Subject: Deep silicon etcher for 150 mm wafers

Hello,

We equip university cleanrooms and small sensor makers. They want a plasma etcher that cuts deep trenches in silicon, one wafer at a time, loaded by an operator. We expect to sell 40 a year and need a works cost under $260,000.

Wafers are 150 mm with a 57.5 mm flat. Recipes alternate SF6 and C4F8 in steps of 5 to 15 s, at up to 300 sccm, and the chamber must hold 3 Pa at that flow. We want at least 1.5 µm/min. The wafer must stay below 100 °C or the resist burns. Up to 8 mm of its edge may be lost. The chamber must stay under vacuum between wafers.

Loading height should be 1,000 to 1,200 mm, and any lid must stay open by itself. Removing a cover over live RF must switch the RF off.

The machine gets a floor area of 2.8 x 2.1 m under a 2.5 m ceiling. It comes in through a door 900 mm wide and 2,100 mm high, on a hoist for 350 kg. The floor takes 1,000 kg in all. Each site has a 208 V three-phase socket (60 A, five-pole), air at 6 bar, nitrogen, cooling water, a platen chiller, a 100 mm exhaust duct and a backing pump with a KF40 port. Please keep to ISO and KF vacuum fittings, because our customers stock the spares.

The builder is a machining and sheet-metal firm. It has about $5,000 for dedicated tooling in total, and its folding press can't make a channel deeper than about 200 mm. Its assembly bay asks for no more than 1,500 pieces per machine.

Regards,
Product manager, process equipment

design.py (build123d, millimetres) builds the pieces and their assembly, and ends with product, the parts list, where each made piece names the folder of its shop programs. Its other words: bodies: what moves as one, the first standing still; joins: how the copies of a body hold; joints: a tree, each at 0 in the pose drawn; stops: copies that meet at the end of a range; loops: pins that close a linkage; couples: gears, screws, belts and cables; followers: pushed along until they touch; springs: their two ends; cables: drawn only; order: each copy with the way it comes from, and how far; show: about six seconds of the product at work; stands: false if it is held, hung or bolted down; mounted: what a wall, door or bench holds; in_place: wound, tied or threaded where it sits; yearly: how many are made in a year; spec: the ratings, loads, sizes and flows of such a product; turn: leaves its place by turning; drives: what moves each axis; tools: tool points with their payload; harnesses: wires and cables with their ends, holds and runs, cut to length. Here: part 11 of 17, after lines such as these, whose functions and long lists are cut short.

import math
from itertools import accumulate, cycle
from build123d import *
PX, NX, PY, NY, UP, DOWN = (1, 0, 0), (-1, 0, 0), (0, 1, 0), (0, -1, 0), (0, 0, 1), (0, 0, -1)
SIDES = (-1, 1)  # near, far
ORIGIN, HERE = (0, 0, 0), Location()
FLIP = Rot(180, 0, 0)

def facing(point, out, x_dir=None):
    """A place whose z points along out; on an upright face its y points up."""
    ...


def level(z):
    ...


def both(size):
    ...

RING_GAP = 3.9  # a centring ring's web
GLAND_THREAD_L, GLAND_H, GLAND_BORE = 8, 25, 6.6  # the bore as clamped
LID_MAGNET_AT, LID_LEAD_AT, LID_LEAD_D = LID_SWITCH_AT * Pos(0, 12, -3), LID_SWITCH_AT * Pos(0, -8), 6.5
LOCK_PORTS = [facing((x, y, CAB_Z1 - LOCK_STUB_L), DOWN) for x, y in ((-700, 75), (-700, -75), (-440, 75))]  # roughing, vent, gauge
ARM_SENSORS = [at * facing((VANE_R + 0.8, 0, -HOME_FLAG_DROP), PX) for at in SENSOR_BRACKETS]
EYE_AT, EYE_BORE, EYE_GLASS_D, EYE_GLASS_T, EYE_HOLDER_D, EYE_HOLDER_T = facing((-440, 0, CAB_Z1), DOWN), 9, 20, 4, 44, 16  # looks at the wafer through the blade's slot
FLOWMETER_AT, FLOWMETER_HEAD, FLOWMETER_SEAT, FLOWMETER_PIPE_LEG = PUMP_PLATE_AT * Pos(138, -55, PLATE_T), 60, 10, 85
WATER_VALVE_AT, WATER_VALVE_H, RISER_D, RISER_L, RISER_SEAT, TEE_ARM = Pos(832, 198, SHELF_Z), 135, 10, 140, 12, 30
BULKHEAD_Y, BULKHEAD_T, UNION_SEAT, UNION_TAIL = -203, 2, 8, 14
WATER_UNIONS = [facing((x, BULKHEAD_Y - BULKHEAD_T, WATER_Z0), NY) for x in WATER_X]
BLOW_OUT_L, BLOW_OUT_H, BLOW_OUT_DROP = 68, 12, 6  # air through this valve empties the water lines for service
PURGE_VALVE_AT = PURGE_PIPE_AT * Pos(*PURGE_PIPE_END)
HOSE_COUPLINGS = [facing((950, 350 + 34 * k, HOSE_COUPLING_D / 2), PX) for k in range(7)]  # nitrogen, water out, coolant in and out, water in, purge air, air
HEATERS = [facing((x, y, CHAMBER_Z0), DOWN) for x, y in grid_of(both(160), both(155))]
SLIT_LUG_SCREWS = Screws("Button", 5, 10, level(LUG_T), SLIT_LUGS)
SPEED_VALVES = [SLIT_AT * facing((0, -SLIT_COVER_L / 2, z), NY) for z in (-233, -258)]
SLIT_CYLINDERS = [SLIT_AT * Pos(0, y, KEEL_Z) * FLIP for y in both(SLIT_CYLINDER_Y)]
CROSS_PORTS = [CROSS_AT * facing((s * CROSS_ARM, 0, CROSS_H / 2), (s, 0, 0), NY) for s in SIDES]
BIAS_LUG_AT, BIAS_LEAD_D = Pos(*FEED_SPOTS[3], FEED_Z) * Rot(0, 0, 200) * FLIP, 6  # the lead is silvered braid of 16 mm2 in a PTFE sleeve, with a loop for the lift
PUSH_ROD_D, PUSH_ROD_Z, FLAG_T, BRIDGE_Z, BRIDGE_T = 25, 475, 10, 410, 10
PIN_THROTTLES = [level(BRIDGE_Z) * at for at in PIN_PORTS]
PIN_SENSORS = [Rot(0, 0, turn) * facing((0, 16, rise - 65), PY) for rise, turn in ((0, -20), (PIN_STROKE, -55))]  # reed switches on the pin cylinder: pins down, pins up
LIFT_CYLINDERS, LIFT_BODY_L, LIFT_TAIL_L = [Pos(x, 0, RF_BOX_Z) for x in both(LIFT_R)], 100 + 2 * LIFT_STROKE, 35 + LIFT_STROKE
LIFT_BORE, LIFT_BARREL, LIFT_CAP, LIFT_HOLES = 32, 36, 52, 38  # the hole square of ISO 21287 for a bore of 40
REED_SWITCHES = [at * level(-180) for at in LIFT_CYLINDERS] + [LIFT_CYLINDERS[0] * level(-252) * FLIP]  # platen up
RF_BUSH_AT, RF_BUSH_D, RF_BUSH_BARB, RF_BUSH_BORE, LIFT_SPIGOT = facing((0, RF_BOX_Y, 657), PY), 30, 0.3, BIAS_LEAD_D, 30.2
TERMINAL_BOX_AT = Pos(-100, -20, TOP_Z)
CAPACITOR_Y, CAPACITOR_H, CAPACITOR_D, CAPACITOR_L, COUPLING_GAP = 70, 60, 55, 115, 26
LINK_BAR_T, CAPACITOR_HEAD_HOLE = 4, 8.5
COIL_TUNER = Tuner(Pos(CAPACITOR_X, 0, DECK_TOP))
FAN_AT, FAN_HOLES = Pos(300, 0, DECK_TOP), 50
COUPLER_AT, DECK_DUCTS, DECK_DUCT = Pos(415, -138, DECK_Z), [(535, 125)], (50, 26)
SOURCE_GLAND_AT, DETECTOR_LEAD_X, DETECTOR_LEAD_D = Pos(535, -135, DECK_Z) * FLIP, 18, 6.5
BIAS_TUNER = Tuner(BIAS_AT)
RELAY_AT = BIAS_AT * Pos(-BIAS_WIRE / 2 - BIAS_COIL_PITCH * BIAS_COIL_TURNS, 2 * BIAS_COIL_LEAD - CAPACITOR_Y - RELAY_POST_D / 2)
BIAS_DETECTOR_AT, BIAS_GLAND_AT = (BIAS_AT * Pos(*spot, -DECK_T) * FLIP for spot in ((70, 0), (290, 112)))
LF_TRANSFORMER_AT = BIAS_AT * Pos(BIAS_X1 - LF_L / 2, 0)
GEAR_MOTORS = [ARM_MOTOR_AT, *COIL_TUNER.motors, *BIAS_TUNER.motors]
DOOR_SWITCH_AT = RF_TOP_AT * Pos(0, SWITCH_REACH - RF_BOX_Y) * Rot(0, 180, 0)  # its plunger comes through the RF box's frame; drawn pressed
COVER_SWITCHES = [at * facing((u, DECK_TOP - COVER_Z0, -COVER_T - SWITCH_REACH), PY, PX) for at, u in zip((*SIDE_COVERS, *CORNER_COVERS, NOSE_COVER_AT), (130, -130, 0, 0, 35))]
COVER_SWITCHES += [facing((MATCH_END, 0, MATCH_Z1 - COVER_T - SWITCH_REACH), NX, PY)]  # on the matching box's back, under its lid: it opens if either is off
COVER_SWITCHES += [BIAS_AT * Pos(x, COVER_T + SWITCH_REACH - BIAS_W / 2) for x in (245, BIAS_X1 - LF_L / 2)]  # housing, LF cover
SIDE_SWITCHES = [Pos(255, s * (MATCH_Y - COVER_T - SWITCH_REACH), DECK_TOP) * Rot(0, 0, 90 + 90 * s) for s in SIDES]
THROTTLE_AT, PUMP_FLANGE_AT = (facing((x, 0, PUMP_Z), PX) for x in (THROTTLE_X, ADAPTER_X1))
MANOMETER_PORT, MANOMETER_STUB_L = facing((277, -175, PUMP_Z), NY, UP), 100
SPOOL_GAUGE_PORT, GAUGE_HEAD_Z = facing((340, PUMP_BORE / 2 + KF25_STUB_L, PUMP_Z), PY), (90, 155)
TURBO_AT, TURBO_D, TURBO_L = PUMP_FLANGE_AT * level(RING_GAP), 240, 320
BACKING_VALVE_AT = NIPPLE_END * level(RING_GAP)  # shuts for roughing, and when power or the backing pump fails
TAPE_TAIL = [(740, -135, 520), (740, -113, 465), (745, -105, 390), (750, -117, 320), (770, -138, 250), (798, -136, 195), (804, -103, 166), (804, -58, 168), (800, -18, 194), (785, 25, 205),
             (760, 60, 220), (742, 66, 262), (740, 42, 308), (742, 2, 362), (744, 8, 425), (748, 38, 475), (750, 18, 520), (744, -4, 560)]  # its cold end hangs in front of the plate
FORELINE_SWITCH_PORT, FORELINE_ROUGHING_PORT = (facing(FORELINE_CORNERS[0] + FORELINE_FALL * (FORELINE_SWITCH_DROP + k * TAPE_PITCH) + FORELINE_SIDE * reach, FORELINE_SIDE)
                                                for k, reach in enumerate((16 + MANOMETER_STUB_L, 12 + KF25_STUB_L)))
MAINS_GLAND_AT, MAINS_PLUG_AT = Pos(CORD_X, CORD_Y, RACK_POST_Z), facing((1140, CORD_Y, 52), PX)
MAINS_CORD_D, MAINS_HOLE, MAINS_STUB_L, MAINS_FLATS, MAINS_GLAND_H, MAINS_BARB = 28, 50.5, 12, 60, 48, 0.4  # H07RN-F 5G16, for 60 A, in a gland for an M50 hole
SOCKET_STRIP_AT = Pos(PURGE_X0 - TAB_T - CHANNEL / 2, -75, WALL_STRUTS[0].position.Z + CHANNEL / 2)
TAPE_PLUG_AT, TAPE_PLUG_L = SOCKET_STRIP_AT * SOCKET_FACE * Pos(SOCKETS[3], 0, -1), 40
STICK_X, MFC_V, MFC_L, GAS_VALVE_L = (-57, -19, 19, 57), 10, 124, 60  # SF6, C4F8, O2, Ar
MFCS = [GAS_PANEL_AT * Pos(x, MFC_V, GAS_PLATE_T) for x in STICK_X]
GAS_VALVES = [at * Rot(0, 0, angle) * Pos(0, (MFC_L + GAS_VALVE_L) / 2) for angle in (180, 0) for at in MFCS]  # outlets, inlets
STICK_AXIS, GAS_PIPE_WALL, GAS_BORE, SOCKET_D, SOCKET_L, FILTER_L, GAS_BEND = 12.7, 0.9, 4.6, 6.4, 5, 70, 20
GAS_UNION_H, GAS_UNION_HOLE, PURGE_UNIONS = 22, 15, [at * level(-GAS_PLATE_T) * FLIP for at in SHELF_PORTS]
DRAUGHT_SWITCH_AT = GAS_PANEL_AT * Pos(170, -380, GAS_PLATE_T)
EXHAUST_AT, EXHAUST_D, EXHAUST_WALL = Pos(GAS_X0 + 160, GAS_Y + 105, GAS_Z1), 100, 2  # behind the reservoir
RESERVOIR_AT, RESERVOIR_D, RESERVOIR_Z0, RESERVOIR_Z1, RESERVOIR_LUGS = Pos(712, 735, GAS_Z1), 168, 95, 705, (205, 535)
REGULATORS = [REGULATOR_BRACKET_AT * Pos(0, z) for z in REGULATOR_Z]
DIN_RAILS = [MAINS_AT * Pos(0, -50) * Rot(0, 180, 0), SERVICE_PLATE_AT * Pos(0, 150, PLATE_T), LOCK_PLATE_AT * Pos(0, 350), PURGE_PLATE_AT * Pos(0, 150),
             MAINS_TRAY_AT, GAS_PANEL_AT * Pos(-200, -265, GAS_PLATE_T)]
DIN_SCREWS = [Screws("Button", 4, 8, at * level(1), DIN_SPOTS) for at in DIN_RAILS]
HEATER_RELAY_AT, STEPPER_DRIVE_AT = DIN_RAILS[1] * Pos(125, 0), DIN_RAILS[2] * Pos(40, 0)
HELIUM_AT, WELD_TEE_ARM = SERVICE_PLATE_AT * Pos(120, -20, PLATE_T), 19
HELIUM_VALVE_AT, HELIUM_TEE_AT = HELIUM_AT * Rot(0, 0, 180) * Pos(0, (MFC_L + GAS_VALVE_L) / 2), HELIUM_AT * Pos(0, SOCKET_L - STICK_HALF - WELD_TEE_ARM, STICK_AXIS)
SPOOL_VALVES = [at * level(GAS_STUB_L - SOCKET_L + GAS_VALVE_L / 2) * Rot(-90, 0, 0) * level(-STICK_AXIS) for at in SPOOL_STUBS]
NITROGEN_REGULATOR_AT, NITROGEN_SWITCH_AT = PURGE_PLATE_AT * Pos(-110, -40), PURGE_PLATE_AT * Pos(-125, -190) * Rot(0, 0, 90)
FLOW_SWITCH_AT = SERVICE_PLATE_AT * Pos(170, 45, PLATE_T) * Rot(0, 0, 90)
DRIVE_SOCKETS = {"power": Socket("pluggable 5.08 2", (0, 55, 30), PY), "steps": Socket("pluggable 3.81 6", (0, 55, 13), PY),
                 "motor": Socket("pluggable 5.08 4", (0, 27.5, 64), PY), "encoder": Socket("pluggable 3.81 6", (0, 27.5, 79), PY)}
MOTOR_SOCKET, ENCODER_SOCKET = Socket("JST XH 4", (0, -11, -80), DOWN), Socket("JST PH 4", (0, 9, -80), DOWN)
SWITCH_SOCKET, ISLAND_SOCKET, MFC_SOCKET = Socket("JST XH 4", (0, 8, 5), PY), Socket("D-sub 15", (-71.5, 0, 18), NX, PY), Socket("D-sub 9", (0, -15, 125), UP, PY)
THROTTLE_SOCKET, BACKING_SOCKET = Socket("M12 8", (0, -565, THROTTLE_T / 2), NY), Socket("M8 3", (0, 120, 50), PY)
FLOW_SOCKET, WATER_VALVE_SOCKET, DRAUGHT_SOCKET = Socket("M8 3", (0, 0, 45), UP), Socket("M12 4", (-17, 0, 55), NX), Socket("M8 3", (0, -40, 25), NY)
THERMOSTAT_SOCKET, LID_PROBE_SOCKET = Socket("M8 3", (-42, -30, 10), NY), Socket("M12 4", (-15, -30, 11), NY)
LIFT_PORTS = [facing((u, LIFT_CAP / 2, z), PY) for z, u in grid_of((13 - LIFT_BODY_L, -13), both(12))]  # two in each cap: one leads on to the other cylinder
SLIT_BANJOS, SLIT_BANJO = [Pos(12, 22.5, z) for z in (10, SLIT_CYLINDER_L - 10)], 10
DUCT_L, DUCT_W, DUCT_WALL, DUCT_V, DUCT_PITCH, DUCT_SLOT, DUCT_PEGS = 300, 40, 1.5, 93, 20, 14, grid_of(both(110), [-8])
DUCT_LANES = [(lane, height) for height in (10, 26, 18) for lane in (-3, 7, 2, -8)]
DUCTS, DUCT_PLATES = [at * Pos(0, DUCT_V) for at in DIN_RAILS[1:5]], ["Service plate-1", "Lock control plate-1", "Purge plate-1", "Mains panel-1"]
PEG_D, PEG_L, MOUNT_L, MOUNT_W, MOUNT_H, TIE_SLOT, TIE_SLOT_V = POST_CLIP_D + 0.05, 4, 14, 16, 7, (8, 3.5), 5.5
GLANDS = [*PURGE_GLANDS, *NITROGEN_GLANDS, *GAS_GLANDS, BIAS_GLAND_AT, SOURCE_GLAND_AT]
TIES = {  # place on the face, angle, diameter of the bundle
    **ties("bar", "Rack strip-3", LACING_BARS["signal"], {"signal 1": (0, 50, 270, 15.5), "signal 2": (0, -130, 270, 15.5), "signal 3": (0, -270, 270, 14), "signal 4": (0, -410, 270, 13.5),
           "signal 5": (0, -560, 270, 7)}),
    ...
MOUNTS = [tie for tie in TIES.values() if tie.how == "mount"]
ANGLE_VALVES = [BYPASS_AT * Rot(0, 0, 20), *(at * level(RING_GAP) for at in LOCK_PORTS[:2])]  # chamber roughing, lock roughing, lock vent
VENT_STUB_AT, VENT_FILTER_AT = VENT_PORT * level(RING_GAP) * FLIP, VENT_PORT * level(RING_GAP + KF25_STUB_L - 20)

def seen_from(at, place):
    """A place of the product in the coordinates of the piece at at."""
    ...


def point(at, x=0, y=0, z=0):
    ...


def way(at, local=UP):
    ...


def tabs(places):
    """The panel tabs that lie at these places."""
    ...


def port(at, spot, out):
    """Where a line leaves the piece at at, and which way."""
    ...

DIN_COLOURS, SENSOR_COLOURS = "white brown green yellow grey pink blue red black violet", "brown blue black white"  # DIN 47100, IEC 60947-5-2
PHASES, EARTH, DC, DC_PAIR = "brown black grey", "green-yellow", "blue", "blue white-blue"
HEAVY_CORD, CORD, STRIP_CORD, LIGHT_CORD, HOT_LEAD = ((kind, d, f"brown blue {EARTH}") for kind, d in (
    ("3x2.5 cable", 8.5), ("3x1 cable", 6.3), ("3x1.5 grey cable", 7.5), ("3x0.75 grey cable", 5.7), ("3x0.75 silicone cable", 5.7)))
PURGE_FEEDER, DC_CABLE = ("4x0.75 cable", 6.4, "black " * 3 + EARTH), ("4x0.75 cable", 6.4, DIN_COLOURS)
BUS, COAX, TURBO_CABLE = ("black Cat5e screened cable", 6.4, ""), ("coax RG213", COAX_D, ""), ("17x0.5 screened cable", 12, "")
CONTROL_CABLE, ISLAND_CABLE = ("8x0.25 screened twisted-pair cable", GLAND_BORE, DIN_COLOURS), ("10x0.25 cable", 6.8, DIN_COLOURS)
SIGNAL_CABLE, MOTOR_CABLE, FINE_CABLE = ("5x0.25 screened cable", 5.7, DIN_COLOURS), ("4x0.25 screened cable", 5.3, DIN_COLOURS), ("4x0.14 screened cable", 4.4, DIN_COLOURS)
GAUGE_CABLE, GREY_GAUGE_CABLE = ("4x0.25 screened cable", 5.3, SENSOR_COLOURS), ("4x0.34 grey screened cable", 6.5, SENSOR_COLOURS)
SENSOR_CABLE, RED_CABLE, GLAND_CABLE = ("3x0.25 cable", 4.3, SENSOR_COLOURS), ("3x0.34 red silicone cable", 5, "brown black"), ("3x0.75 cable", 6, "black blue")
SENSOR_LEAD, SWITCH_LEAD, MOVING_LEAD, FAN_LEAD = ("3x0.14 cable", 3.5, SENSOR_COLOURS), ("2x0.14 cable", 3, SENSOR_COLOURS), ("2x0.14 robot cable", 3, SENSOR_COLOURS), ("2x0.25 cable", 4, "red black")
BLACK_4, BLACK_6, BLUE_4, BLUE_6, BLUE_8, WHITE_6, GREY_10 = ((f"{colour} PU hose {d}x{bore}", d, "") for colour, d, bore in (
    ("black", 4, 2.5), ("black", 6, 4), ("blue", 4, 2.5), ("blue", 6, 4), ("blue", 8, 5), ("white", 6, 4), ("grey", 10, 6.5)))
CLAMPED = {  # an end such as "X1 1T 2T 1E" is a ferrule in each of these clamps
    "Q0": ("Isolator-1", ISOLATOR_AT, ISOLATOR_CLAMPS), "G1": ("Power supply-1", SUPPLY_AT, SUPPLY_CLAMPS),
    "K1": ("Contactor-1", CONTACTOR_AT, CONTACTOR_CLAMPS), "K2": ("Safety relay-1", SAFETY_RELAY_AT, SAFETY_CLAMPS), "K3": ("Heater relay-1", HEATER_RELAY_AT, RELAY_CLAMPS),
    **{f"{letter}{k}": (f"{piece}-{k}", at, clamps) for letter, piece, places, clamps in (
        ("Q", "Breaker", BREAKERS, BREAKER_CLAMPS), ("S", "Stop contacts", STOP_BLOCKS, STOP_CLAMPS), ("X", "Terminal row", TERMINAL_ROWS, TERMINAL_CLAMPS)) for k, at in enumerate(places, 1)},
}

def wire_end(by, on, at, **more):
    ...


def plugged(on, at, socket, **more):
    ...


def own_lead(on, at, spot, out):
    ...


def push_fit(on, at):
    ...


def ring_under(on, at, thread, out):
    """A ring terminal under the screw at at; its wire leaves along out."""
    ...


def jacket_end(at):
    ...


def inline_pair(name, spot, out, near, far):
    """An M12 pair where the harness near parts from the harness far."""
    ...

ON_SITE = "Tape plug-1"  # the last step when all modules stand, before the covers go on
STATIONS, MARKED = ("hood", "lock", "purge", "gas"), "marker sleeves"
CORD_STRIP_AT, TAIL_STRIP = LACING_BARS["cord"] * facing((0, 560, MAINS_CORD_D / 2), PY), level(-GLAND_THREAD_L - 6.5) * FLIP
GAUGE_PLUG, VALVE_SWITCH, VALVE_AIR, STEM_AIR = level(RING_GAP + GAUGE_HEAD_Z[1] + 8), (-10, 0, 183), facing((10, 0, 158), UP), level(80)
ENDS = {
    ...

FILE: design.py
    **{f"drive {name}": plugged("Stepper drive-1", STEPPER_DRIVE_AT, socket, keyed="coding pins") for name, socket in DRIVE_SOCKETS.items()},
    # Matching boxes
    **{f"{box} J{k}": {"board": f"Match board-{number}", "ref": f"J{k}", "keyed": MARKED, "fitted_in_place": k == 5}  # the detector's lead is threaded first
       for number, box in enumerate(("source", "bias"), 1) for k in (1, 2, 4, 5, 6, 7, 8, 9)},
    **{f"{name} {k}": plugged(f"Gear motor case-{k}", at, socket) for k, at in enumerate(GEAR_MOTORS, 1) for name, socket in (("motor", MOTOR_SOCKET), ("encoder", ENCODER_SOCKET))},
    **{f"cover {k}": plugged(f"Cover switch-{k}", at, SWITCH_SOCKET, keyed="all lie in series") for k, at in enumerate((*COVER_SWITCHES, *SIDE_SWITCHES, DOOR_SWITCH_AT), 1)},
    "source cores": jacket_end(SOURCE_GLAND_AT * TAIL_STRIP), **inline_pair("source", (520, -160, 1040), DOWN, "Source match", "Source cable"),
    "bias cores": jacket_end(BIAS_GLAND_AT * TAIL_STRIP), **inline_pair("bias", (195, 200, 300), NY, "Bias match", "Lower loom"),
    "source detector": own_lead("RF coupler-1", COUPLER_AT, (DETECTOR_LEAD_X, 0, 0), UP), "bias detector": own_lead("Bias detector-1", BIAS_DETECTOR_AT, (DETECTOR_LEAD_X, 0, 0), DOWN),
    "source fan": own_lead("Fan-1", FAN_AT, (30, 15, 5), PX), "relay coil": wire_end("solder", "RF relay-1", port(RELAY_AT, (13, 0, 12), PX), pitch=4),
    "source out": wire_end("solder", "RF coupler-1", COUPLER_AT), "source bar": wire_end("solder", "Link bar-1", port(COIL_TUNER.link_bar, (CAPACITOR_Y + CAPACITOR_D / 2, 0, LINK_BAR_T / 2), PX)),
    "bias out": wire_end("solder", "Bias detector-1", BIAS_DETECTOR_AT * FLIP), "bias bar": wire_end("solder", "Link bar-2", BIAS_TUNER.link_bar * FLIP),
    "LF out": wire_end("solder", "LF transformer-1", port(LF_TRANSFORMER_AT, (-18, 68, 50), PY)),
    "relay LF": wire_end("solder", "RF relay-1", port(RELAY_AT, (0, 20, 40), PY)), "relay common": wire_end("solder", "RF relay-1", port(RELAY_AT, (-17, 0, 51), UP)),
    "platen": ring_under("RF rod-1", BIAS_LUG_AT, 5, way(BIAS_LUG_AT, PY)) | {"fitted_in_place": True},
    # Process module and pump stand
    "thermostat": plugged("Terminal box-1", TERMINAL_BOX_AT, THERMOSTAT_SOCKET), "lid probe": plugged("Terminal box-1", TERMINAL_BOX_AT, LID_PROBE_SOCKET, keyed=MARKED),
    "manometer": wire_end("D-sub 9", "Manometer-1", MANOMETER_PORT * facing((34, 0, RING_GAP + 172), UP, PY)),
    "chamber gauge": wire_end("M12 4", "Chamber gauge-1", CROSS_PORTS[1] * level(RING_GAP + 140), exit=DOWN, keyed=MARKED),
    **{f"{name} gauge": wire_end("M12 4", f"Wide-range gauge-{k}", at * GAUGE_PLUG, keyed=MARKED) for k, name, at in ((1, "lock", LOCK_PORTS[2]), (2, "spool", SPOOL_GAUGE_PORT))},
    **{f"vacuum switch {k}": own_lead(f"Pressure switch-{k}", at, (0, 0, RING_GAP + 104), UP) for k, at in enumerate((CROSS_PORTS[0], FORELINE_SWITCH_PORT), 1)},
    **{f"valve switch {k}": own_lead(f"Angle valve actuator-{k}", at, VALVE_SWITCH, UP) for k, at in enumerate(ANGLE_VALVES, 1)},
    **{f"heater {k}": own_lead(f"Heater-{k}", at, (0, 0, 7), UP) for k, at in enumerate(HEATERS, 1)},
    **{f"reed {k}": own_lead(f"Reed switch-{k}", at, (0, -LIFT_BARREL / 2 - 11, 20 * s), (0, 0, s)) for k, (at, s) in enumerate(zip(REED_SWITCHES, (-1, -1, 1)), 1)},
    **{f"pins {name}": own_lead("Pin cylinder-1", level(BRIDGE_Z) * at, (0, -11, -3), NY) for name, at in zip(("down", "up"), PIN_SENSORS)},
    "helium": plugged("Helium controller-1", HELIUM_AT, MFC_SOCKET, exit=PY), "water flow": plugged("Flow switch-1", FLOW_SWITCH_AT, FLOW_SOCKET),
    "throttle": plugged("Throttle body-1", THROTTLE_AT, THROTTLE_SOCKET), "pump": wire_end("M23 17", "Turbo case-1", TURBO_AT * Pos(0, 45, TURBO_L + 14)),
    "backing switch": plugged("Backing valve-1", BACKING_VALVE_AT, BACKING_SOCKET), "water valve": plugged("Water valve-1", WATER_VALVE_AT, WATER_VALVE_SOCKET),
    "socket strip": own_lead("Socket strip-1", SOCKET_STRIP_AT, (0, 155, 45), PY), "tape plug": wire_end("mould", "Tape plug-1", TAPE_PLUG_AT * level(TAPE_PLUG_L), pitch=1),
    "tape": own_lead("Heating tape-1", HERE, TAPE_TAIL[0], Vector(TAPE_TAIL[0]) - Vector(TAPE_TAIL[1])),
    # Lock, purge panel and gas cabinet
    "lid switch": own_lead("Lid switch-1", LID_LEAD_AT, (0, 0, 0), DOWN), "wafer sensor": own_lead("Wafer sensor-1", EYE_AT, (0, 0, 66), UP),
    **{f"arm sensor {k}": own_lead(f"Position sensor-{k}", at, (0, 0, 50), UP) for k, at in enumerate(ARM_SENSORS, 1)},
    "slit reeds": own_lead("Slit cylinder-1", SLIT_CYLINDERS[0], (-15, 22.5, 40), PY),
    "nitrogen flow": plugged("Flow switch-2", NITROGEN_SWITCH_AT, FLOW_SOCKET), "lamps": {"board": "Lamp board-1", "ref": "J1"},
    **{f"flow {k}": plugged(f"Flow controller-{k}", at, MFC_SOCKET, keyed=MARKED) for k, at in enumerate(MFCS, 1)}, "draught": plugged("Draught switch-1", DRAUGHT_SWITCH_AT, DRAUGHT_SOCKET),
    # Air
    **{f"lift {k}{letter}": push_fit(f"Lift cylinder-{k}", at * spot) for k, at in enumerate(LIFT_CYLINDERS, 1) for letter, spot in zip("abcd", LIFT_PORTS)},
    **{f"pin throttle {k}": push_fit(f"Pin throttle-{k}", port(at, (0, -18, 9), NY)) for k, at in enumerate(PIN_THROTTLES, 1)},
    **{f"speed {k} {name}": push_fit(f"Speed valve-{k}", port(SPEED_VALVES[k - 1], spot, out))
       for k, name, spot, out in ((1, "in", (-8, 9, -7), PY), (1, "out", (8, 9, -8), PY), (2, "in", (0, -9, -19), NY), (2, "out", (-3, 0, -24), DOWN))},
    **{f"slit {k}{letter}": push_fit(f"Slit cylinder-{k}", port(SLIT_CYLINDERS[k - 1] * SLIT_BANJOS[banjo], spot, out)) for k, letter, banjo, spot, out in (
        (1, "a", 0, (0, SLIT_BANJO, 0), PY), (1, "b", 1, (0, SLIT_BANJO / 2, -SLIT_BANJO / 2), DOWN), (1, "c", 0, (0, -45, 0), NY), (1, "d", 1, (0, -45, 0), NY),
        (2, "a", 0, (0, SLIT_BANJO, 0), PY), (2, "b", 1, (0, SLIT_BANJO, 0), PY))},
    **{f"angle valve {k}": push_fit(f"Angle valve actuator-{k}", at * VALVE_AIR) for k, at in enumerate(ANGLE_VALVES, 1)},
    **{f"gas valve {k}": push_fit(f"Gas valve-{k}", at * STEM_AIR) for k, at in enumerate((*GAS_VALVES, HELIUM_VALVE_AT, *SPOOL_VALVES), 1)},
    "backing valve": push_fit("Backing valve-1", port(BACKING_VALVE_AT, (0, 120, 80), PY)), "purge valve": push_fit("Purge valve-1", port(PURGE_VALVE_AT, (0, 0, 15), (-2, -3, 2)) * level(92)),
    "blow-out": push_fit("Blow-out tee-1", port(WATER_UNIONS[0], (-BLOW_OUT_L, 16 - BLOW_OUT_DROP, BLOW_OUT_H), PY)),
    **{f"coupling {k}": push_fit(f"Hose coupling-{k}", HOSE_COUPLINGS[k - 1] * FLIP) for k in (1, 6, 7)},
    "draught port": push_fit("Draught switch-1", port(DRAUGHT_SWITCH_AT, (0, 54, 15), PY)), "exhaust": {"by": "open", "at": point(EXHAUST_AT, 0, 42, 15), "out": list(DOWN)},
    "reservoir in": push_fit("Reservoir-1", port(RESERVOIR_AT, (0, -18, RESERVOIR_Z0 - 9), NY)),
    **{f"reservoir {k}": push_fit("Reservoir-1", port(RESERVOIR_AT * Rot(0, 0, -48), (RESERVOIR_D / 2, 0, z), PX)) for k, z in enumerate((240, 400), 1)},
    **{f"regulator {k} {name}": push_fit(f"Regulator-{k}", port(at, (0, 20 * s, 30), (0, s, 0))) for k, at in enumerate(REGULATORS, 1) for s, name in zip(SIDES, ("out", "in"))},
    # Nitrogen
    **{f"{name} {side}": push_fit(on, port(at, (s * u, s * v, z), (s * u, s * v, 0))) for s, side in zip(SIDES, ("out", "in"))
       for name, on, at, u, v, z in (("regulator 3", "Regulator-3", NITROGEN_REGULATOR_AT, 0, 20, 30), ("flow switch", "Flow switch-2", NITROGEN_SWITCH_AT, 45, 0, 18))},
    **{f"flowmeter {k}": push_fit("Flowmeter-1", port(FLOWMETER_AT, (u, -72, 17), NY)) for k, u in enumerate(both(6), 1)},
    "shelf union": push_fit("Gas union-8", PURGE_UNIONS[1] * level(-UNION_TAIL) * FLIP),
    "lock vent": push_fit("Gas filter-5", VENT_FILTER_AT * level(FILTER_L)), "chamber vent": push_fit("Gas valve-11", port(SPOOL_VALVES[1], (0, -GAS_VALVE_L / 2, STICK_AXIS), NY)),
}
GRIPS = {"mains gland": ("Mains gland-1", MAINS_GLAND_AT * level((MAINS_GLAND_H - MAINS_STUB_L) / 2)), "RF bush": ("RF bush-1", RF_BUSH_AT * level(-5)),
         **{f"gland {k}": (f"Gland-{k}", at * level((GLAND_H - GLAND_THREAD_L) / 2)) for k, at in enumerate(GLANDS, 1)}}
HOLDS = {name: {"by": by, "at": point(at), "along": way(at)} for name, (by, at) in GRIPS.items()}
HOLDS |= {name: {"tie": f"Tie mount-{MOUNTS.index(tie) + 1}" if tie in MOUNTS else tie.on if isinstance(tie.on, str) else tabs([tie.on])[0],
                 "at": point(tie.at, z=MOUNT_H * (tie in MOUNTS) + tie.bundle / 2), "along": way(tie.at, PX)} for name, tie in TIES.items()}
STRETCHES = {  # the two ends of each straight stretch that lies on the floor in an abrasion sleeve, or is tied to another cable in the open
    "hood floor": ((-70, 800, 21), (160, 175, 21)), "lock floor": ((-100, 800, 21), (100, 70, 21)), "coax floor": ((-15, 800, 17), (290, -125, 17)),
    "mains floor": ((20, 1080, 16), (215, 300, 16)), "bond floor": ((50, 1080, 17), (340, -140, 17)), "pump floor": ((70, 1100, 16), (510, 530, 16)),
    "link floor": ((545, 520, 14), (535, 990, 14)), "air floor": ((505, 620, 15), (385, 295, 35)),
    "gauge ties": ((165, -272, 450), (165, -272, 330)), "lid ties": ((235, -290, 1052), (315, -270, 1044))}
HOLDS |= {f"{name} {k}": {"at": list(spot), "along": way(facing(a, Vector(b) - Vector(a)))} for name, (a, b) in STRETCHES.items() for k, spot in enumerate((a, b), 1)}
HOLDS["conduit end"] = {"at": [40, -225, 1455], "along": [0, -0.7, -0.7]}  # of the top plate's earth wire


def end_named(name):
    if name in ENDS:
        return ENDS[name]
    unit, *pins = name.split()
    on, at, clamps = CLAMPED[unit]
    u, v, deep = (sum(clamps[pin][k] for pin in pins) / len(pins) for k in range(3))
    return wire_end("ferrule", on, port(at, (u, v, deep), (0, v, 0)), pins={pin: point(at, *clamps[pin][:3]) for pin in pins}, fitted_in_place=True)


def pins_of(spot, count):
    """The end and the pins of "end", "end:first pin" or "end:each pin"."""
    name, _, given = spot.partition(":")
    pins = given.split() or (["1"] if name in ENDS else name.split()[1:])
    return name, pins if len(pins) >= count else [str(int(pins[0]) + k) for k in range(count)]


def wires(size, colours, a, b, nets, *amps):
    """Single wires from a to b, one for each net; the colours repeat."""
    (a, here), (b, there) = (pins_of(spot, len(nets.split())) for spot in (a, b))
    return [[net, f"{a}.{here[k]}", f"{b}.{there[k]}", f"{size} {colour}", *amps[k:k + 1]] for k, (net, colour) in enumerate(zip(nets.split(), cycle(colours.split())))]


def cable(sort, a, b, nets="", *amps):
    """A cable or hose from a to b; one without nets is ready-made."""
    kind, d, colours = sort
    (a, here), (b, there) = (pins_of(spot, len(nets.split())) for spot in (a, b))
    cores = [[*core, *amps[k:k + 1]] for k, core in enumerate(zip(nets.split(), here, there, colours.split()))]
    return [{"kind": kind, "d": d, "from": a, "to": b} | ({"cores": cores} if cores else {"amps": amps[0]} if amps else {})]


def run(*via, **more):
    """Ends and holds in turn, each followed by the free length to the next and the points that the fitter leads it by."""
    return {"via": [list(step) if isinstance(step, tuple) else step for step in via]} | {key.rstrip("_"): value for key, value in more.items()}


def ends_of(link):
    return [pin.partition(".")[0] for pin in link[0][1:3]]


def ducted(number, *links):
    """Each link enters the duct by the slot nearest its clamps, and lies in a lane of it."""
    duct, laid, last = DUCTS[number - 1], [], (DUCT_L - DUCT_PITCH) / 2
    for link, (lane, height) in zip(links, cycle(DUCT_LANES)):
        ways, outside, entries = [], 0, []
        for name in ends_of(link):
            u, v, w = seen_from(duct, Pos(*end_named(name)["at"])).position
            slot = max(-last, min(last, DUCT_PITCH * round(u / DUCT_PITCH)))
            ways.append([point(duct, slot, v, height), point(duct, slot, lane, height)] if w > DUCT_W else [point(duct, slot, lane, w)])
            outside += abs(v) - DUCT_W + max(0, w - height)
            entries.append(slot)
        a, b = ends_of(link)
        laid += [run(a, 0, *ways[0], *ways[1][::-1], b, dressed=True) | ({"in": f"Wiring duct-{number}"} if abs(entries[1] - entries[0]) > outside else {}), *link]
    return laid


def bridged(link, *course):
    """A wire bent by hand over the mains panel's rail. Each corner stands over the first or the second end, at a height and a depth."""
    a, b = ends_of(link)
    places = [seen_from(DIN_RAILS[0], Pos(*end_named(name)["at"])).position.X for name in (a, b)]
    return [run(a, 0, *(point(DIN_RAILS[0], places[over], v, deep) for over, v, deep in course), b, dressed=True), *link]

def harness(name, after, *parts):
    """Runs, wires and cables, laid after the step that puts this copy."""
    parts = [part for some in parts for part in (some if isinstance(some, list) else [some])]
    runs = [part for part in parts if isinstance(part, dict) and "via" in part]
    stations = [step for one in runs for step in one["via"] if isinstance(step, str)]
    return {"name": name, "after": after, "ends": {step: end_named(step) for step in stations if step not in HOLDS}, "holds": {step: HOLDS[step] for step in stations if step in HOLDS},
            "runs": runs, "wires": [part for part in parts if isinstance(part, list)], "cables": [part for part in parts if isinstance(part, dict) and "kind" in part]}


def finished_on_site(loom, *first):
    """Only these ends are fitted when the harness is laid."""
    for kind in ("ends", "holds"):
        loom[kind] = {name: spot if name in first else spot | {"after": ON_SITE} for name, spot in loom[kind].items()}
    return loom


def tuner_wires(box, first):
    """From a match board to its two motors and their encoders."""
    return [wire for k, axis in enumerate(("TUNE", "LOAD")) for wire in (
        wires("AWG24 PTFE", "black green red blue", f"{box} J{6 + k}", f"motor {first + k}", f"{axis}_A_1 {axis}_A_2 {axis}_B_1 {axis}_B_2", *[1.2] * 4)
        + wires("AWG26 PTFE", "red yellow white black", f"{box} J{8 + k}", f"encoder {first + k}", f"+5V {axis}_A_ENC {axis}_B_ENC GND", 0.05, 0.01, 0.01, 0.05))]


def detector_wires(box):
    return wires("AWG26 PTFE", "white yellow black", f"{box} detector", f"{box} J5", "PHASE_IN MAG_IN GND", 0.01, 0.01, 0.01)


def box_wires(box, *switches):
    """Supply and bus to a match board, and both loops through the box's cover switches."""
    laid = wires("AWG24 PTFE", "red black green yellow", f"{box} cores", f"{box} J1", "VIN GND BUS_A BUS_B", 1.5, 1.5)
    for pin, colour, start, finish, first, last in ((1, "orange", f"{box} cores:5", f"{box} cores:6", "LOOP", "LOOP_BACK"), (3, "violet", f"{box} J4:1", f"{box} J4:2", "COVER", "GND")):
        nets = [first, *(f"{first}_{k}" for k in switches[:-1]), last]
        for net, a, b in zip(nets, [start, *(f"cover {k}:{pin + 1}" for k in switches)], [*(f"cover {k}:{pin}" for k in switches), finish]):
            laid += wires("AWG24 PTFE", colour, a, b, net, 0.05)
    return laid


def sensor(sort, a, b, signals, amps=0.02):
    return cable(sort, a, b, f"US 0V {signals}", amps, amps)


def contact(sort, a, b, signals):
    return cable(sort, a, b, f"US {signals}", 0.01)


def solenoids(station, b, count):
    """An island's valves on its first pins, and their common on the last."""
    numbers = [str(k + 1) for k in range(count)]
    return cable(ISLAND_CABLE if count > 2 else SENSOR_CABLE, f"{station} island:15 {' '.join(numbers)}", b, "0V " + " ".join(f"{station.upper()}_Y{k}" for k in numbers), 0.05 * count, *[0.05] * count)


def flow_cable(a, b, gas):
    return sensor(SIGNAL_CABLE, f"{a}:3 4 2 6 7", b, f"{gas}_FLOW {gas}_SET {gas}_COMMON", 0.17)


def station_supply(row, station, us, ua):
    return wires("1 mm2", DC_PAIR, f"{row} 1t 2t 3t 4t", f"{station} power", "US 0V UA 0V", us, us, ua, ua)


MATCH_NETS, BIAS_NETS = "VIN GND BUS_A BUS_B LOOP LOOP_BACK", "VIN GND BUS_A BUS_B LOOP LOOP_BACK RELAY RELAY_BACK"
MATCH_FEED, STOP_NETS = "UA>VIN 0V>GND BUS_A BUS_B LOOP LOOP_BACK", "STOP_1 STOP_1_BACK STOP_2 STOP_2_BACK"
POLES = list(enumerate(zip(("L1", "L2", "L3"), PHASES.split())))
HARNESSES = [
    # ---- Wired on the bench
    harness("Mains panel", DIN_SCREWS[4].copies[-1],
            *(bridged(wires("16 mm2", colour, f"Q0 {2 * k + 2}", f"Q2 {2 * k + 1}", net, 21), (0, 102 - 9 * k, 60), (1, 102 - 9 * k, 36)) for k, (net, colour) in POLES),
            *(wires("10 mm2", colour, f"Q2 {2 * k + 1}b", f"Q1 {2 * k + 1}b", net, 17) for k, (net, colour) in POLES),
            run("Q2 1b", 92, (-655, 986, 1566), "Q1 1b"), run("Q2 3b", 92, (-649, 1001, 1566), "Q1 3b"), run("Q2 5b", 94, (-661, 1020, 1567), "Q1 5b"),
            *(bridged(wires("4 mm2", colour, f"Q1 {2 * k + 2}", f"K1 {2 * k + 1}", net, 17), (0, -66, 36), (0, -66, 81), (0, 76 - 6 * k, 81), (1, 76 - 6 * k, 81), (1, 76 - 6 * k, 46))
              for k, (net, colour) in POLES),
            bridged(wires("0.75 mm2", DC, "S1 11 21", "K2 S11 S21", "STOP_1_OUT STOP_2_OUT", 0.05, 0.05), (0, 116, 34), (1, 116, 56)),
            ducted(4, *(wires("4 mm2", colour, f"K1 {2 * k + 2}", f"X1 {k + 1}t", net, 17) for k, (net, colour) in POLES),
                   *(wires("4 mm2", colour, f"X1 {k + 4}t", f"X5 {k + 1}f", net, 2.9) for k, (net, colour) in POLES),
                   wires("4 mm2", "blue", "Q0 n", "X5 3t", "N", 0.5), wires("4 mm2", EARTH, "G1 PE", "X1 6e", "PE"),
                   wires("4 mm2", "brown", "Q2 2b", "G1 L1", "L1", 2.6), wires("4 mm2", "black", "Q2 4b", "G1 L2", "L2", 2.6),
                   wires("4 mm2", "black", "Q2 4", "X5 7f", "L2", 1.5), wires("4 mm2", "grey", "Q2 6", "X5 8f", "L3", 1.5),
                   wires("4 mm2", DC, "G1 P1", "X6 8t", "US", 9), wires("4 mm2", "white-blue", "G1 M1", "X6 7t", "0V", 3),
                   wires("4 mm2", DC, "G1 P2", "X7 8t", "US", 3.7), wires("4 mm2", "white-blue", "G1 M2", "X7 7t", "0V", 9.7),
                   wires("0.75 mm2", DC_PAIR, "X6 2f 2t", "K2 A1 A2", "US 0V", 0.1, 0.1), wires("1 mm2", DC, "X6 3f 4f", "K2 13 23", "US US", 0.3, 4.2), wires("1 mm2", DC, "X6 7f", "K2 33", "US", 1.8),
                   wires("0.75 mm2", DC, "K2 14", "K1 A1", "CONTACTOR", 0.3), wires("0.75 mm2", "white-blue", "K1 A2", "X6 3t", "0V", 0.3),
                   wires("1 mm2", DC, "K2 24", "X7 5t", "UA", 4.2), wires("1 mm2", DC, "K2 34", "X7 3t", "UA", 1.8),
                   wires("0.75 mm2", DC, "X7 2t 2f", "K2 S12 S22", "STOP_1_BACK STOP_2_BACK", 0.05, 0.05), wires("0.75 mm2", DC, "K2 S33", "K1 21", "RESET_OUT", 0.05)),
            run("S1 12 22", 0, (-640, 942, 1446), (-606, 947, 1398), (-566, 948, 1387), "X7 1t 1f", dressed=True), wires("0.75 mm2", DC, "S1 12 22", "X7 1t 1f", "STOP_1 STOP_2", 0.05, 0.05)),
    harness("Hood panel", "Hood grommet-5",
            ducted(1, station_supply("X2", "hood", 1.8, 3.5), wires("0.75 mm2", "orange", "X2 1f 2f", "hood panel:3", "LOOP LOOP_BACK", 0.05, 0.05),
                   wires("0.75 mm2", DC_PAIR, "K3 A1 A2", "hood panel", "HEAT 0V", 0.02, 0.02),
                   wires("1.5 mm2", "brown", "X8 1t", "K3 L1", "L1", 2.9), wires("1.5 mm2", "brown", "K3 T1", "X8 5f", "HEATERS", 2.9)),
            run("X8 8e", 0, (283, 104, 727), (279, 150, 745), (276, 172, 734), "hood stud", dressed=True), wires("2.5 mm2", EARTH, "X8 8e", "hood stud", "PE")),
    harness("Lock panel", "Valve island-2",
            ducted(2, station_supply("X3", "lock", 0.6, 0.1), wires("1 mm2", DC_PAIR, "X3 6f 6t", "drive power", "UA 0V", 1.7, 1.7),
                   wires("0.25 mm2", DIN_COLOURS, "lock panel", "drive steps", "STEP DIRECTION ENABLE 0V IN_PLACE ALARM", *[0.02] * 6)),
            run("X3 8e", 0, (-464, 220, 539), (-439, 226, 542), "lock stud", dressed=True), wires("2.5 mm2", EARTH, "X3 8e", "lock stud", "PE")),
    harness("Purge panel", "Door hinge pin-1",
            ducted(3, station_supply("X4", "purge", 0.6, 0.4)),
            run("X4 8E", 0, (561, 159, 1852), "purge stud", dressed=True), wires("2.5 mm2", EARTH, "X4 8E", "purge stud", "PE")),
    harness("Source motors", "Gland-16", tuner_wires("source", 2),
            run("source J6", 61, "motor 2", cover="twisted"), run("source J7", 61, "motor 3", cover="twisted"),
            run("source J8", 81, (563, -50, 1257), "encoder 2", cover="twisted"), run("source J9", 81, (563, 50, 1257), "encoder 3", cover="twisted")),
    harness("Source match", "Gland-16", cable(CONTROL_CABLE, "source tail", "source cores", MATCH_NETS, 1.5, 1.5), box_wires("source", 9, 1, 3, 5, 6, 10, 2, 4),
            wires("AWG26 PTFE", "red black", "source J2", "source fan", "+24V GND", 0.09, 0.09),
            run("source tail", 117, "gland 16", 23, "source cores", 66, "deck 1"),
            run("deck 1", 118, "deck 2", 158, (255, -113, 1219), "deck 3", 199, (116, -171, 1219), "deck 4", 265, (-77, -158, 1218), (-153, -88, 1219), "deck 5", 41, (-176, -35, 1218), "cover 5",
                cover="twisted"),
            run("source cores", 88, (540, -86, 1244), "source J1"), run("source J4", 70, (498, -89, 1238), (487, -117, 1221), "deck 1"),
            run("cover 6", 243, (571, -8, 1349), (546, -93, 1272), (488, -120, 1219), "deck 1", cover="twisted"), run("deck 2", 118, (273, -105, 1216), "cover 9"),
            run("deck 3", 101, (168, -149, 1218), (138, -169, 1216), "cover 1"), run("deck 4", 192, (-7, -194, 1219), (-92, -129, 1216), (-118, -120, 1215), "cover 3"),
            run("deck 1", 146, (452, -111, 1219), (432, -75, 1219), "deck 6", 165, (425, 78, 1219), (403, 113, 1219), "deck 8", 158, (214, 116, 1219), "deck 9", 201, (151, 146, 1219), "deck 10", 193,
                (-25, 186, 1219), (-92, 129, 1216), (-118, 120, 1215), "cover 4", cover="twisted"),
            run("deck 8", 118, (273, 105, 1216), "cover 10"), run("deck 9", 108, (150, 149, 1216), "cover 2"),
            run("source J2", 73, (498, 90, 1238), (487, 119, 1220), "deck 7", 118, "deck 8", 126, (349, 116, 1218), (340, 90, 1217), (346, 28, 1215), "source fan")),
    harness("Source detector", "Gland-16", detector_wires("source"),
            run("source J5", 95, (515, -86, 1243), (492, -135, 1220), "detector 1", 63, (437, -138, 1213), "source detector", cover="twisted")),
    harness("Source RF", "Gland-16",
            run("source out", 0, (416, -136, 1215), (432, -70, 1252), (451, 60, 1223), (448, 89, 1220), (420, 135, 1235), (387, 114, 1268), "source bar",
                dressed=True), wires("6 mm2 PTFE", "white", "source out", "source bar", "COIL_RF", 4.5)),
    harness("Bias motors", "Gland-15", tuner_wires("bias", 4),
            run("bias J6", 61, "motor 4", cover="twisted"), run("bias J7", 61, "motor 5", cover="twisted"),
            run("bias J8", 81, (-50, 191, 317), "encoder 4", cover="twisted"), run("bias J9", 81, (50, 191, 317), "encoder 5", cover="twisted")),
    harness("Bias match", "Gland-15", cable(CONTROL_CABLE, "bias tail", "bias cores", BIAS_NETS, 1.5, 1.5), box_wires("bias", 7, 8),  # this box has no fan: its J2 stays empty
            wires("AWG24 PTFE", "blue red", "bias cores:7", "relay coil", "RELAY RELAY_BACK", 0.1, 0.1),
            run("bias tail", 183, (167, 313, 307), (131, 310, 315), "gland 15", 23, "bias cores", 79, "bias 1", 90, "bias 2", 225, (-80, 226, 316), (-106, 221, 357), (-114, 221, 379), "bias 3", 107,
                (-102, 228, 538), "bias 4", 106, (0, 228, 571), (28, 229, 590), "bias 5", 44, "relay coil"),
            run("bias 2", 65, (-69, 211, 315), (-71, 209, 329), "bias J1"), run("bias J4", 119, (-61, 203, 370), (-53, 202, 361), (-28, 219, 315), (-36, 228, 302), "bias 2"),
            run("bias 2", 91, (-68, 225, 317), (-80, 225, 349), "cover 7"), run("bias 2", 72, (-55, 229, 297), (-80, 232, 263), "cover 8")),
    harness("Bias detector", "Gland-15", detector_wires("bias"),
            run("bias J5", 119, (-79, 203, 370), (-88, 203, 379), (-112, 219, 414), "detector 2", 97, (-112, 228, 493), (-80, 229, 519), "detector 3", 83, (-4, 235, 522), "bias detector",
                cover="twisted")),
    harness("Bias RF", "Gland-15", run("bias out", 0, "bias bar", dressed=True), wires("2.5 mm2 PTFE", "white", "bias out", "bias bar", "BIAS_RF", 2.5),
            run("LF out", 149, (114, 202, 318), "LF 1", 170, "LF 2", 122, (121, 229, 570), "relay LF"), wires("2.5 mm2 PTFE", "white", "LF out", "relay LF", "BIAS_LF", 1)),
    # ---- Wired as each module is built
    harness("Platen lead", "@bias match", wires("16 mm2 PTFE flex", "white", "relay common", "platen", "PLATEN_RF", 12),
            run("relay common", 84, "RF bush", 343, (-75, 35, 675), (-115, 70, 715), (-75, 80, 745), "platen")),
    finished_on_site(harness("Slit bonds", SLIT_LUG_SCREWS.copies[-1], *(wires("4 mm2", EARTH, f"slit stud {k}", f"hinge stud {k}", "PE") for k in (1, 2)),
            run("slit stud 1", 105, (-266, -156, 1173), (-292, -172, 1166), "hinge stud 1"),
            run("slit stud 2", 119, (-267, 50, 1173), (-286, 32, 1168), "hinge stud 2")), "slit stud 1", "slit stud 2"),
    harness("Slit cylinders", "@slit lid", run("slit 1c", 145, "slit 2a"), cable(BLACK_4, "slit 1c", "slit 2a"), run("slit 1d", 145, "slit 2b"), cable(BLACK_4, "slit 1d", "slit 2b")),
    harness("Slit throttles", "@slit lid", cable(BLACK_4, "speed 1 out", "slit 1b"), cable(BLACK_4, "speed 2 out", "slit 1a"),  # long enough to plug with the cover lowered
            run("speed 1 out", 89, (-244, -160, 896), (-241, -144, 912), (-240, -127, 896), "slit 1b"),
            run("speed 2 out", 172, (-256, -127, 869), (-263, -145, 922), (-257, -159, 949), (-247, -153, 960), "slit 1a")),
    harness("Lock sensors", "@front panel",
            sensor(SENSOR_LEAD, "arm sensor 1", "lock A", "ARM_HOME"), sensor(SENSOR_LEAD, "arm sensor 2", "lock A:4", "ARM_OUT"),
            contact(SENSOR_LEAD, "valve switch 2", "lock A:7", "LOCK_ROUGH_OPEN LOCK_ROUGH_SHUT"), contact(SENSOR_LEAD, "valve switch 3", "lock A:10", "LOCK_VENT_OPEN LOCK_VENT_SHUT"),
            sensor(SENSOR_LEAD, "wafer sensor", "lock B", "WAFER"), sensor(GAUGE_CABLE, "lock gauge:1 3 4 2", "lock B:4", "LOCK_P LOCK_P_COMMON", 0.09),
            run("arm sensor 2", 215, (-540, -135, 970), (-595, -145, 990), "lock 1", 140, (-687, -144, 1011), (-735, -111, 1009), "lock 2", 160, "lock 3", 405, (-767, 120, 1011), (-750, 205, 920),
                "lock 4", 177, (-708, 185, 579), "lock A"),
            run("arm sensor 1", 397, (-650, 45, 915), (-670, 99, 844), (-685, 165, 765), (-711, 223, 682), "lock 4"),
            run("valve switch 2", 215, (-713, 223, 676), "lock 4"), run("valve switch 3", 369, (-715, -25, 745), (-720, 120, 735), (-713, 223, 680), "lock 4"),
            run("wafer sensor", 490, (-465, 10, 830), (-530, 50, 760), (-615, 170, 730), (-641, 222, 684), "lock 5", 178, (-634, 185, 579), "lock B"),
            run("lock gauge", 316, (-460, 100, 730), (-510, 155, 720), (-635, 223, 687), "lock 5")),
    harness("Arm motor", "@front panel", cable(MOTOR_CABLE, "motor 1", "drive motor", "ARM_A_1 ARM_A_2 ARM_B_1 ARM_B_2", *[1.7] * 4),
            cable(FINE_CABLE, "encoder 1", "drive encoder", "+5V ARM_A_ENC ARM_B_ENC GND", 0.05, 0.01, 0.01, 0.05),
            run("motor 1", 319, (-550, 0, 765), (-570, 90, 740), (-568, 225, 684), "arm leads", 185, (-567, 226, 658), (-567, 186, 577), "drive motor"),
            run("encoder 1", 303, (-555, 70, 755), (-560, 180, 720), (-566, 225, 684), "arm leads", 193, (-564, 226, 648), (-560, 186, 577), "drive encoder")),
    harness("Lock stop", "@front panel", wires("0.5 mm2", DC, "S2 11 12 21 22", "X3 1f 2f 3f 4f", STOP_NETS, *[0.05] * 4), wires("AWG26", SENSOR_COLOURS, "lid switch", "lock C", "US LID_SHUT", 0.01),
            run("lid switch", 172, (-595, -170, 1084), (-595, -170, 1074), (-595, -171, 1040), (-595, -171, 1024), (-621, -172, 999), "lid lead", 155, (-764, -137, 1011), (-796, -100, 1011),
                "stop 1", cover="twisted"),
            run("stop 3", 312, (-800, 210, 490), (-765, 185, 395), "lock C", cover="twisted"),
            run("S2 11 12 21 22", 269, (-850, -190, 855), (-800, -160, 935), (-797, -100, 1010), "stop 1", 200, "stop 2", 420, (-797, 120, 1011), (-795, 205, 915), (-788, 224, 692), "stop 3",
                cover="braid"),
            run("stop 3", 366, (-785, 226, 616), (-760, 217, 570), (-533, 201, 541), (-520, 199, 531), "X3 1f 2f 3f 4f", in_="Wiring duct-2")),
    harness("Lock valves", "@front panel", *(cable(BLACK_4, f"lock {k}A", f"angle valve {k + 1}") for k in (1, 2)),
            run("lock 1A", 193, (-696, 211, 227), (-730, 216, 233), (-764, 223, 276), "lock valves 1", 170, "lock valves 2", 375, (-766, 199, 577), (-692, 77, 795), "angle valve 2"),
            run("lock 2A", 221, (-685, 210, 220), (-725, 210, 225), (-775, 220, 299), "lock valves 1"),
            run("lock valves 2", 470, (-775, 185, 575), (-745, 90, 640), (-691, -71, 795), "angle valve 3")),
    harness("Rack cords", "Controller-1", cable(HEAVY_CORD, "X1 1T 2T 1E", "coil mains", "L1 L2 PE", 10, 10), cable(CORD, "X1 1F 2F 2E", "bias mains", "L2 L3 PE", 4, 4),
            cable(CORD, "X1 3F 4F 3E", "LF mains", "L3 L1 PE", 4, 4), cable(CORD, "X1 5F 6F 5E", "turbo mains", "L1 L3 PE", 4, 4), cable(CORD, "X1 7F 8F 7E", "pressure mains", "L3 L2 PE", 0.5, 0.5),
            cable(CORD, "X5 7F 8F 7E", "computer mains", "L2 L3 PE", 1.5, 1.5),
            run("X1 1T 2T 1E", 63, "tray 2", 395, (-165, 1255, 1315), (-88, 1284, 1237), "mains 1", 200, "mains 2", 120, "mains 3", 130, "mains 4", 140, "mains 5", 151, "mains 6", 226,
                (-78, 1289, 441), (-50, 1225, 355), "coil mains"),
            run("X1 1F 2F 2E", 64, (-417, 1193, 1387), "tray 2"), run("X1 3F 4F 3E", 64, "tray 2"),
            run("X1 5F 6F 5E", 64, "tray 1", 375, (-280, 1240, 1350), (-121, 1287, 1250), (-97, 1288, 1229), "mains 1"), run("X1 7F 8F 7E", 64, "tray 1"),
            run("X5 7F 8F 7E", 64, "tray 3", 405, (-225, 1200, 1340), (-90, 1265, 1245), "mains 1", 267, (-85, 1270, 1165), (-125, 1190, 1035), "computer mains"),
            run("mains 2", 320, (-140, 1245, 930), "pressure mains"), run("mains 3", 240, (-115, 1245, 820), "turbo mains"),
            run("mains 4", 216, (-95, 1245, 690), "LF mains"), run("mains 5", 214, (-110, 1215, 525), "bias mains")),
    harness("Rack signals", "Controller-1",
            *(cable(CONTROL_CABLE, f"PLC {unit}", f"{unit} control", " ".join(f"{unit.upper()}_{net}" for net in ("ENABLE", "ENABLE_BACK", "ON", "ON_BACK", "SET", "COMMON", "FORWARD", "REFLECTED")))
              for unit in ("coil", "bias", "LF")),
            *(cable(MOTOR_CABLE, f"PLC {unit}:3 2 5", f"{unit} control:2 3 5", "TX>RX RX>TX SIGNAL_COMMON") for unit in ("turbo", "pressure")), cable(BUS, "PLC computer", "computer control"),
            run("PLC coil", 288, (-205, 945, 1150), (-145, 895, 1105), "signal 1", 180, "signal 2", 140, "signal 3", 140, "signal 4", 151, "signal 5", 217, (-134, 890, 443), (-75, 945, 335),
                "coil control"),
            run("PLC bias", 273, (-205, 935, 1170), (-145, 893, 1120), "signal 1"), run("signal 4", 175, (-134, 929, 534), "bias control"),
            run("PLC LF", 240, (-154, 890, 1118), "signal 1"), run("signal 3", 182, (-130, 930, 676), "LF control"),
            run("PLC turbo", 287, (-220, 935, 1175), (-148, 894, 1103), "signal 1"), run("signal 2", 198, (-154, 921, 832), "turbo control"),
            run("PLC pressure", 330, (-190, 965, 1200), (-140, 895, 1110), "signal 1"), run("signal 1", 326, (-160, 910, 1010), (-215, 935, 910), "pressure control"),
            run("PLC computer", 374, (-225, 945, 1185), (-155, 955, 1050), "computer control")),
    harness("Rack 24 V", "Controller-1", cable(DC_CABLE, "X6 1F 1T 1E", "PLC power", "US 0V FE", 2, 2),
            wires("0.5 mm2", DC, "K2 S34 41 42", "PLC reset:2", "RESET_BACK TRIPPED TRIPPED_BACK", *[0.05] * 3), wires("0.5 mm2", DC, "K1 22", "PLC reset", "RESET", 0.05),
            *(cable(FAN_LEAD, f"rack fan {k}", f"X6 {k + 4}F {k + 4}T", "US 0V", 0.3, 0.3) for k in (1, 2)),
            run("X6 1F 1T 1E", 64, "tray 8", 148, (-378, 1009, 1375), (-328, 981, 1348), (-333, 956, 1327), "PLC power"),
            run("K2 S34 41 42", 230, (-603, 1104, 1408), (-563, 1096, 1408), "tray 5", 195, (-373, 1073, 1368), (-336, 1033, 1342), "PLC reset"),
            run("K1 22", 210, (-591, 1090, 1411), (-561, 1088, 1407), (-472, 1087, 1377), "tray 5"),
            run("rack fan 2", 86, (-169, 1210, 1801), (-178, 1190, 1800), "fans 1", 205, "fans 2", 560, (-180, 908, 1801), (-180, 898, 1789), (-200, 905, 1710), (-305, 1000, 1460),
                (-378, 1036, 1376), "tray 7"),
            run("rack fan 1", 70, (-173, 983, 1801), "fans 2"), run("tray 7", 65, "X6 5F 5T"), run("tray 7", 65, "X6 6F 6T")),
    harness("Rack earth", "Controller-1", run("rack bar 3", 0, "rack stud", dressed=True), wires("6 mm2", EARTH, "rack bar 3", "rack stud", "PE"),
            run("rack bar 1", 170, (-533, 1268, 1785), (-524, 1304, 1787), "rack earth", 500, (-484, 1320, 1788), (-410, 1295, 1665), (-385, 1265, 1525), (-395, 1240, 1420),
                "X1 8E"), wires("4 mm2", EARTH, "rack bar 1", "X1 8E", "PE")),
    harness("Gas loom", "Draught switch-1", *(flow_cable(f"flow {k + 1}", f"gas {'AB'[k // 2]}:{1 + 5 * (k % 2)}", gas) for k, gas in enumerate(("SF6", "C4F8", "O2", "AR"))),
            solenoids("gas", "gas F", 8), contact(SENSOR_CABLE, "draught:1 4", "gas F:10", "DRAUGHT"),
            run("flow 1", 315, (880, 770, 740), (840, 815, 745), (840, 915, 730), "gas 2", 248, (840, 955, 635), (740, 930, 580), "gas A"),
            run("flow 2", 328, (920, 765, 730), (870, 790, 735), (850, 880, 730), "gas 2", 206, (851, 959, 657), (840, 945, 605), "gas B"),
            run("flow 3", 369, (955, 755, 725), (900, 780, 725), (860, 895, 740), (851, 959, 681), "gas 2"),
            run("flow 4", 393, (985, 750, 740), (890, 815, 725), (875, 885, 730), (851, 958, 681), "gas 2"),
            run("gas island", 136, (1082, 919, 343), (1084, 919, 316), "gas 3", 151, "gas 4", 226, (805, 950, 305), "gas F"), run("draught", 130, (1134, 950, 260), "gas 3")),
    harness("Gas valves", "Draught switch-1", *(cable(BLUE_4, f"gas {9 - k}A", f"gas valve {k}") for k in range(1, 9)),
            run("gas 8A", 309, (920, 865, 565), (920, 855, 620), "gas valve 1"), run("gas 7A", 310, (950, 865, 565), (955, 855, 620), "gas valve 2"),
            run("gas 6A", 313, (980, 865, 565), (990, 855, 620), "gas valve 3"), run("gas 5A", 318, (1005, 865, 565), (1025, 850, 620), "gas valve 4"),
            run("gas 4A", 161, "gas air 1"), run("gas air 1", 230, "gas air 2", cover="ties"), run("gas air 2", 310, (1060, 885, 830), (970, 845, 845), "gas valve 5"),
            run("gas 3A", 149, (1070, 955, 465), "gas air 1"), run("gas air 2", 270, (1055, 870, 840), (1005, 855, 845), "gas valve 6"),
            run("gas 2A", 136, (1054, 958, 450), (1077, 954, 478), "gas air 1"), run("gas air 2", 227, (1085, 910, 805), (1035, 865, 850), "gas valve 7"),
            run("gas 1A", 128, (1076, 960, 465), "gas air 1"), run("gas air 2", 182, (1060, 870, 833), "gas valve 8")),
    harness("Draught tube", "Draught switch-1", cable(WHITE_6, "draught port", "exhaust"),
            run("draught port", 227, "draught 1", 360, "draught 2", 495, (1135, 955, 1110), (1040, 945, 1240), (921, 951, 1275), "draught 3", 217, (780, 955, 1305), (750, 950, 1370), "exhaust")),
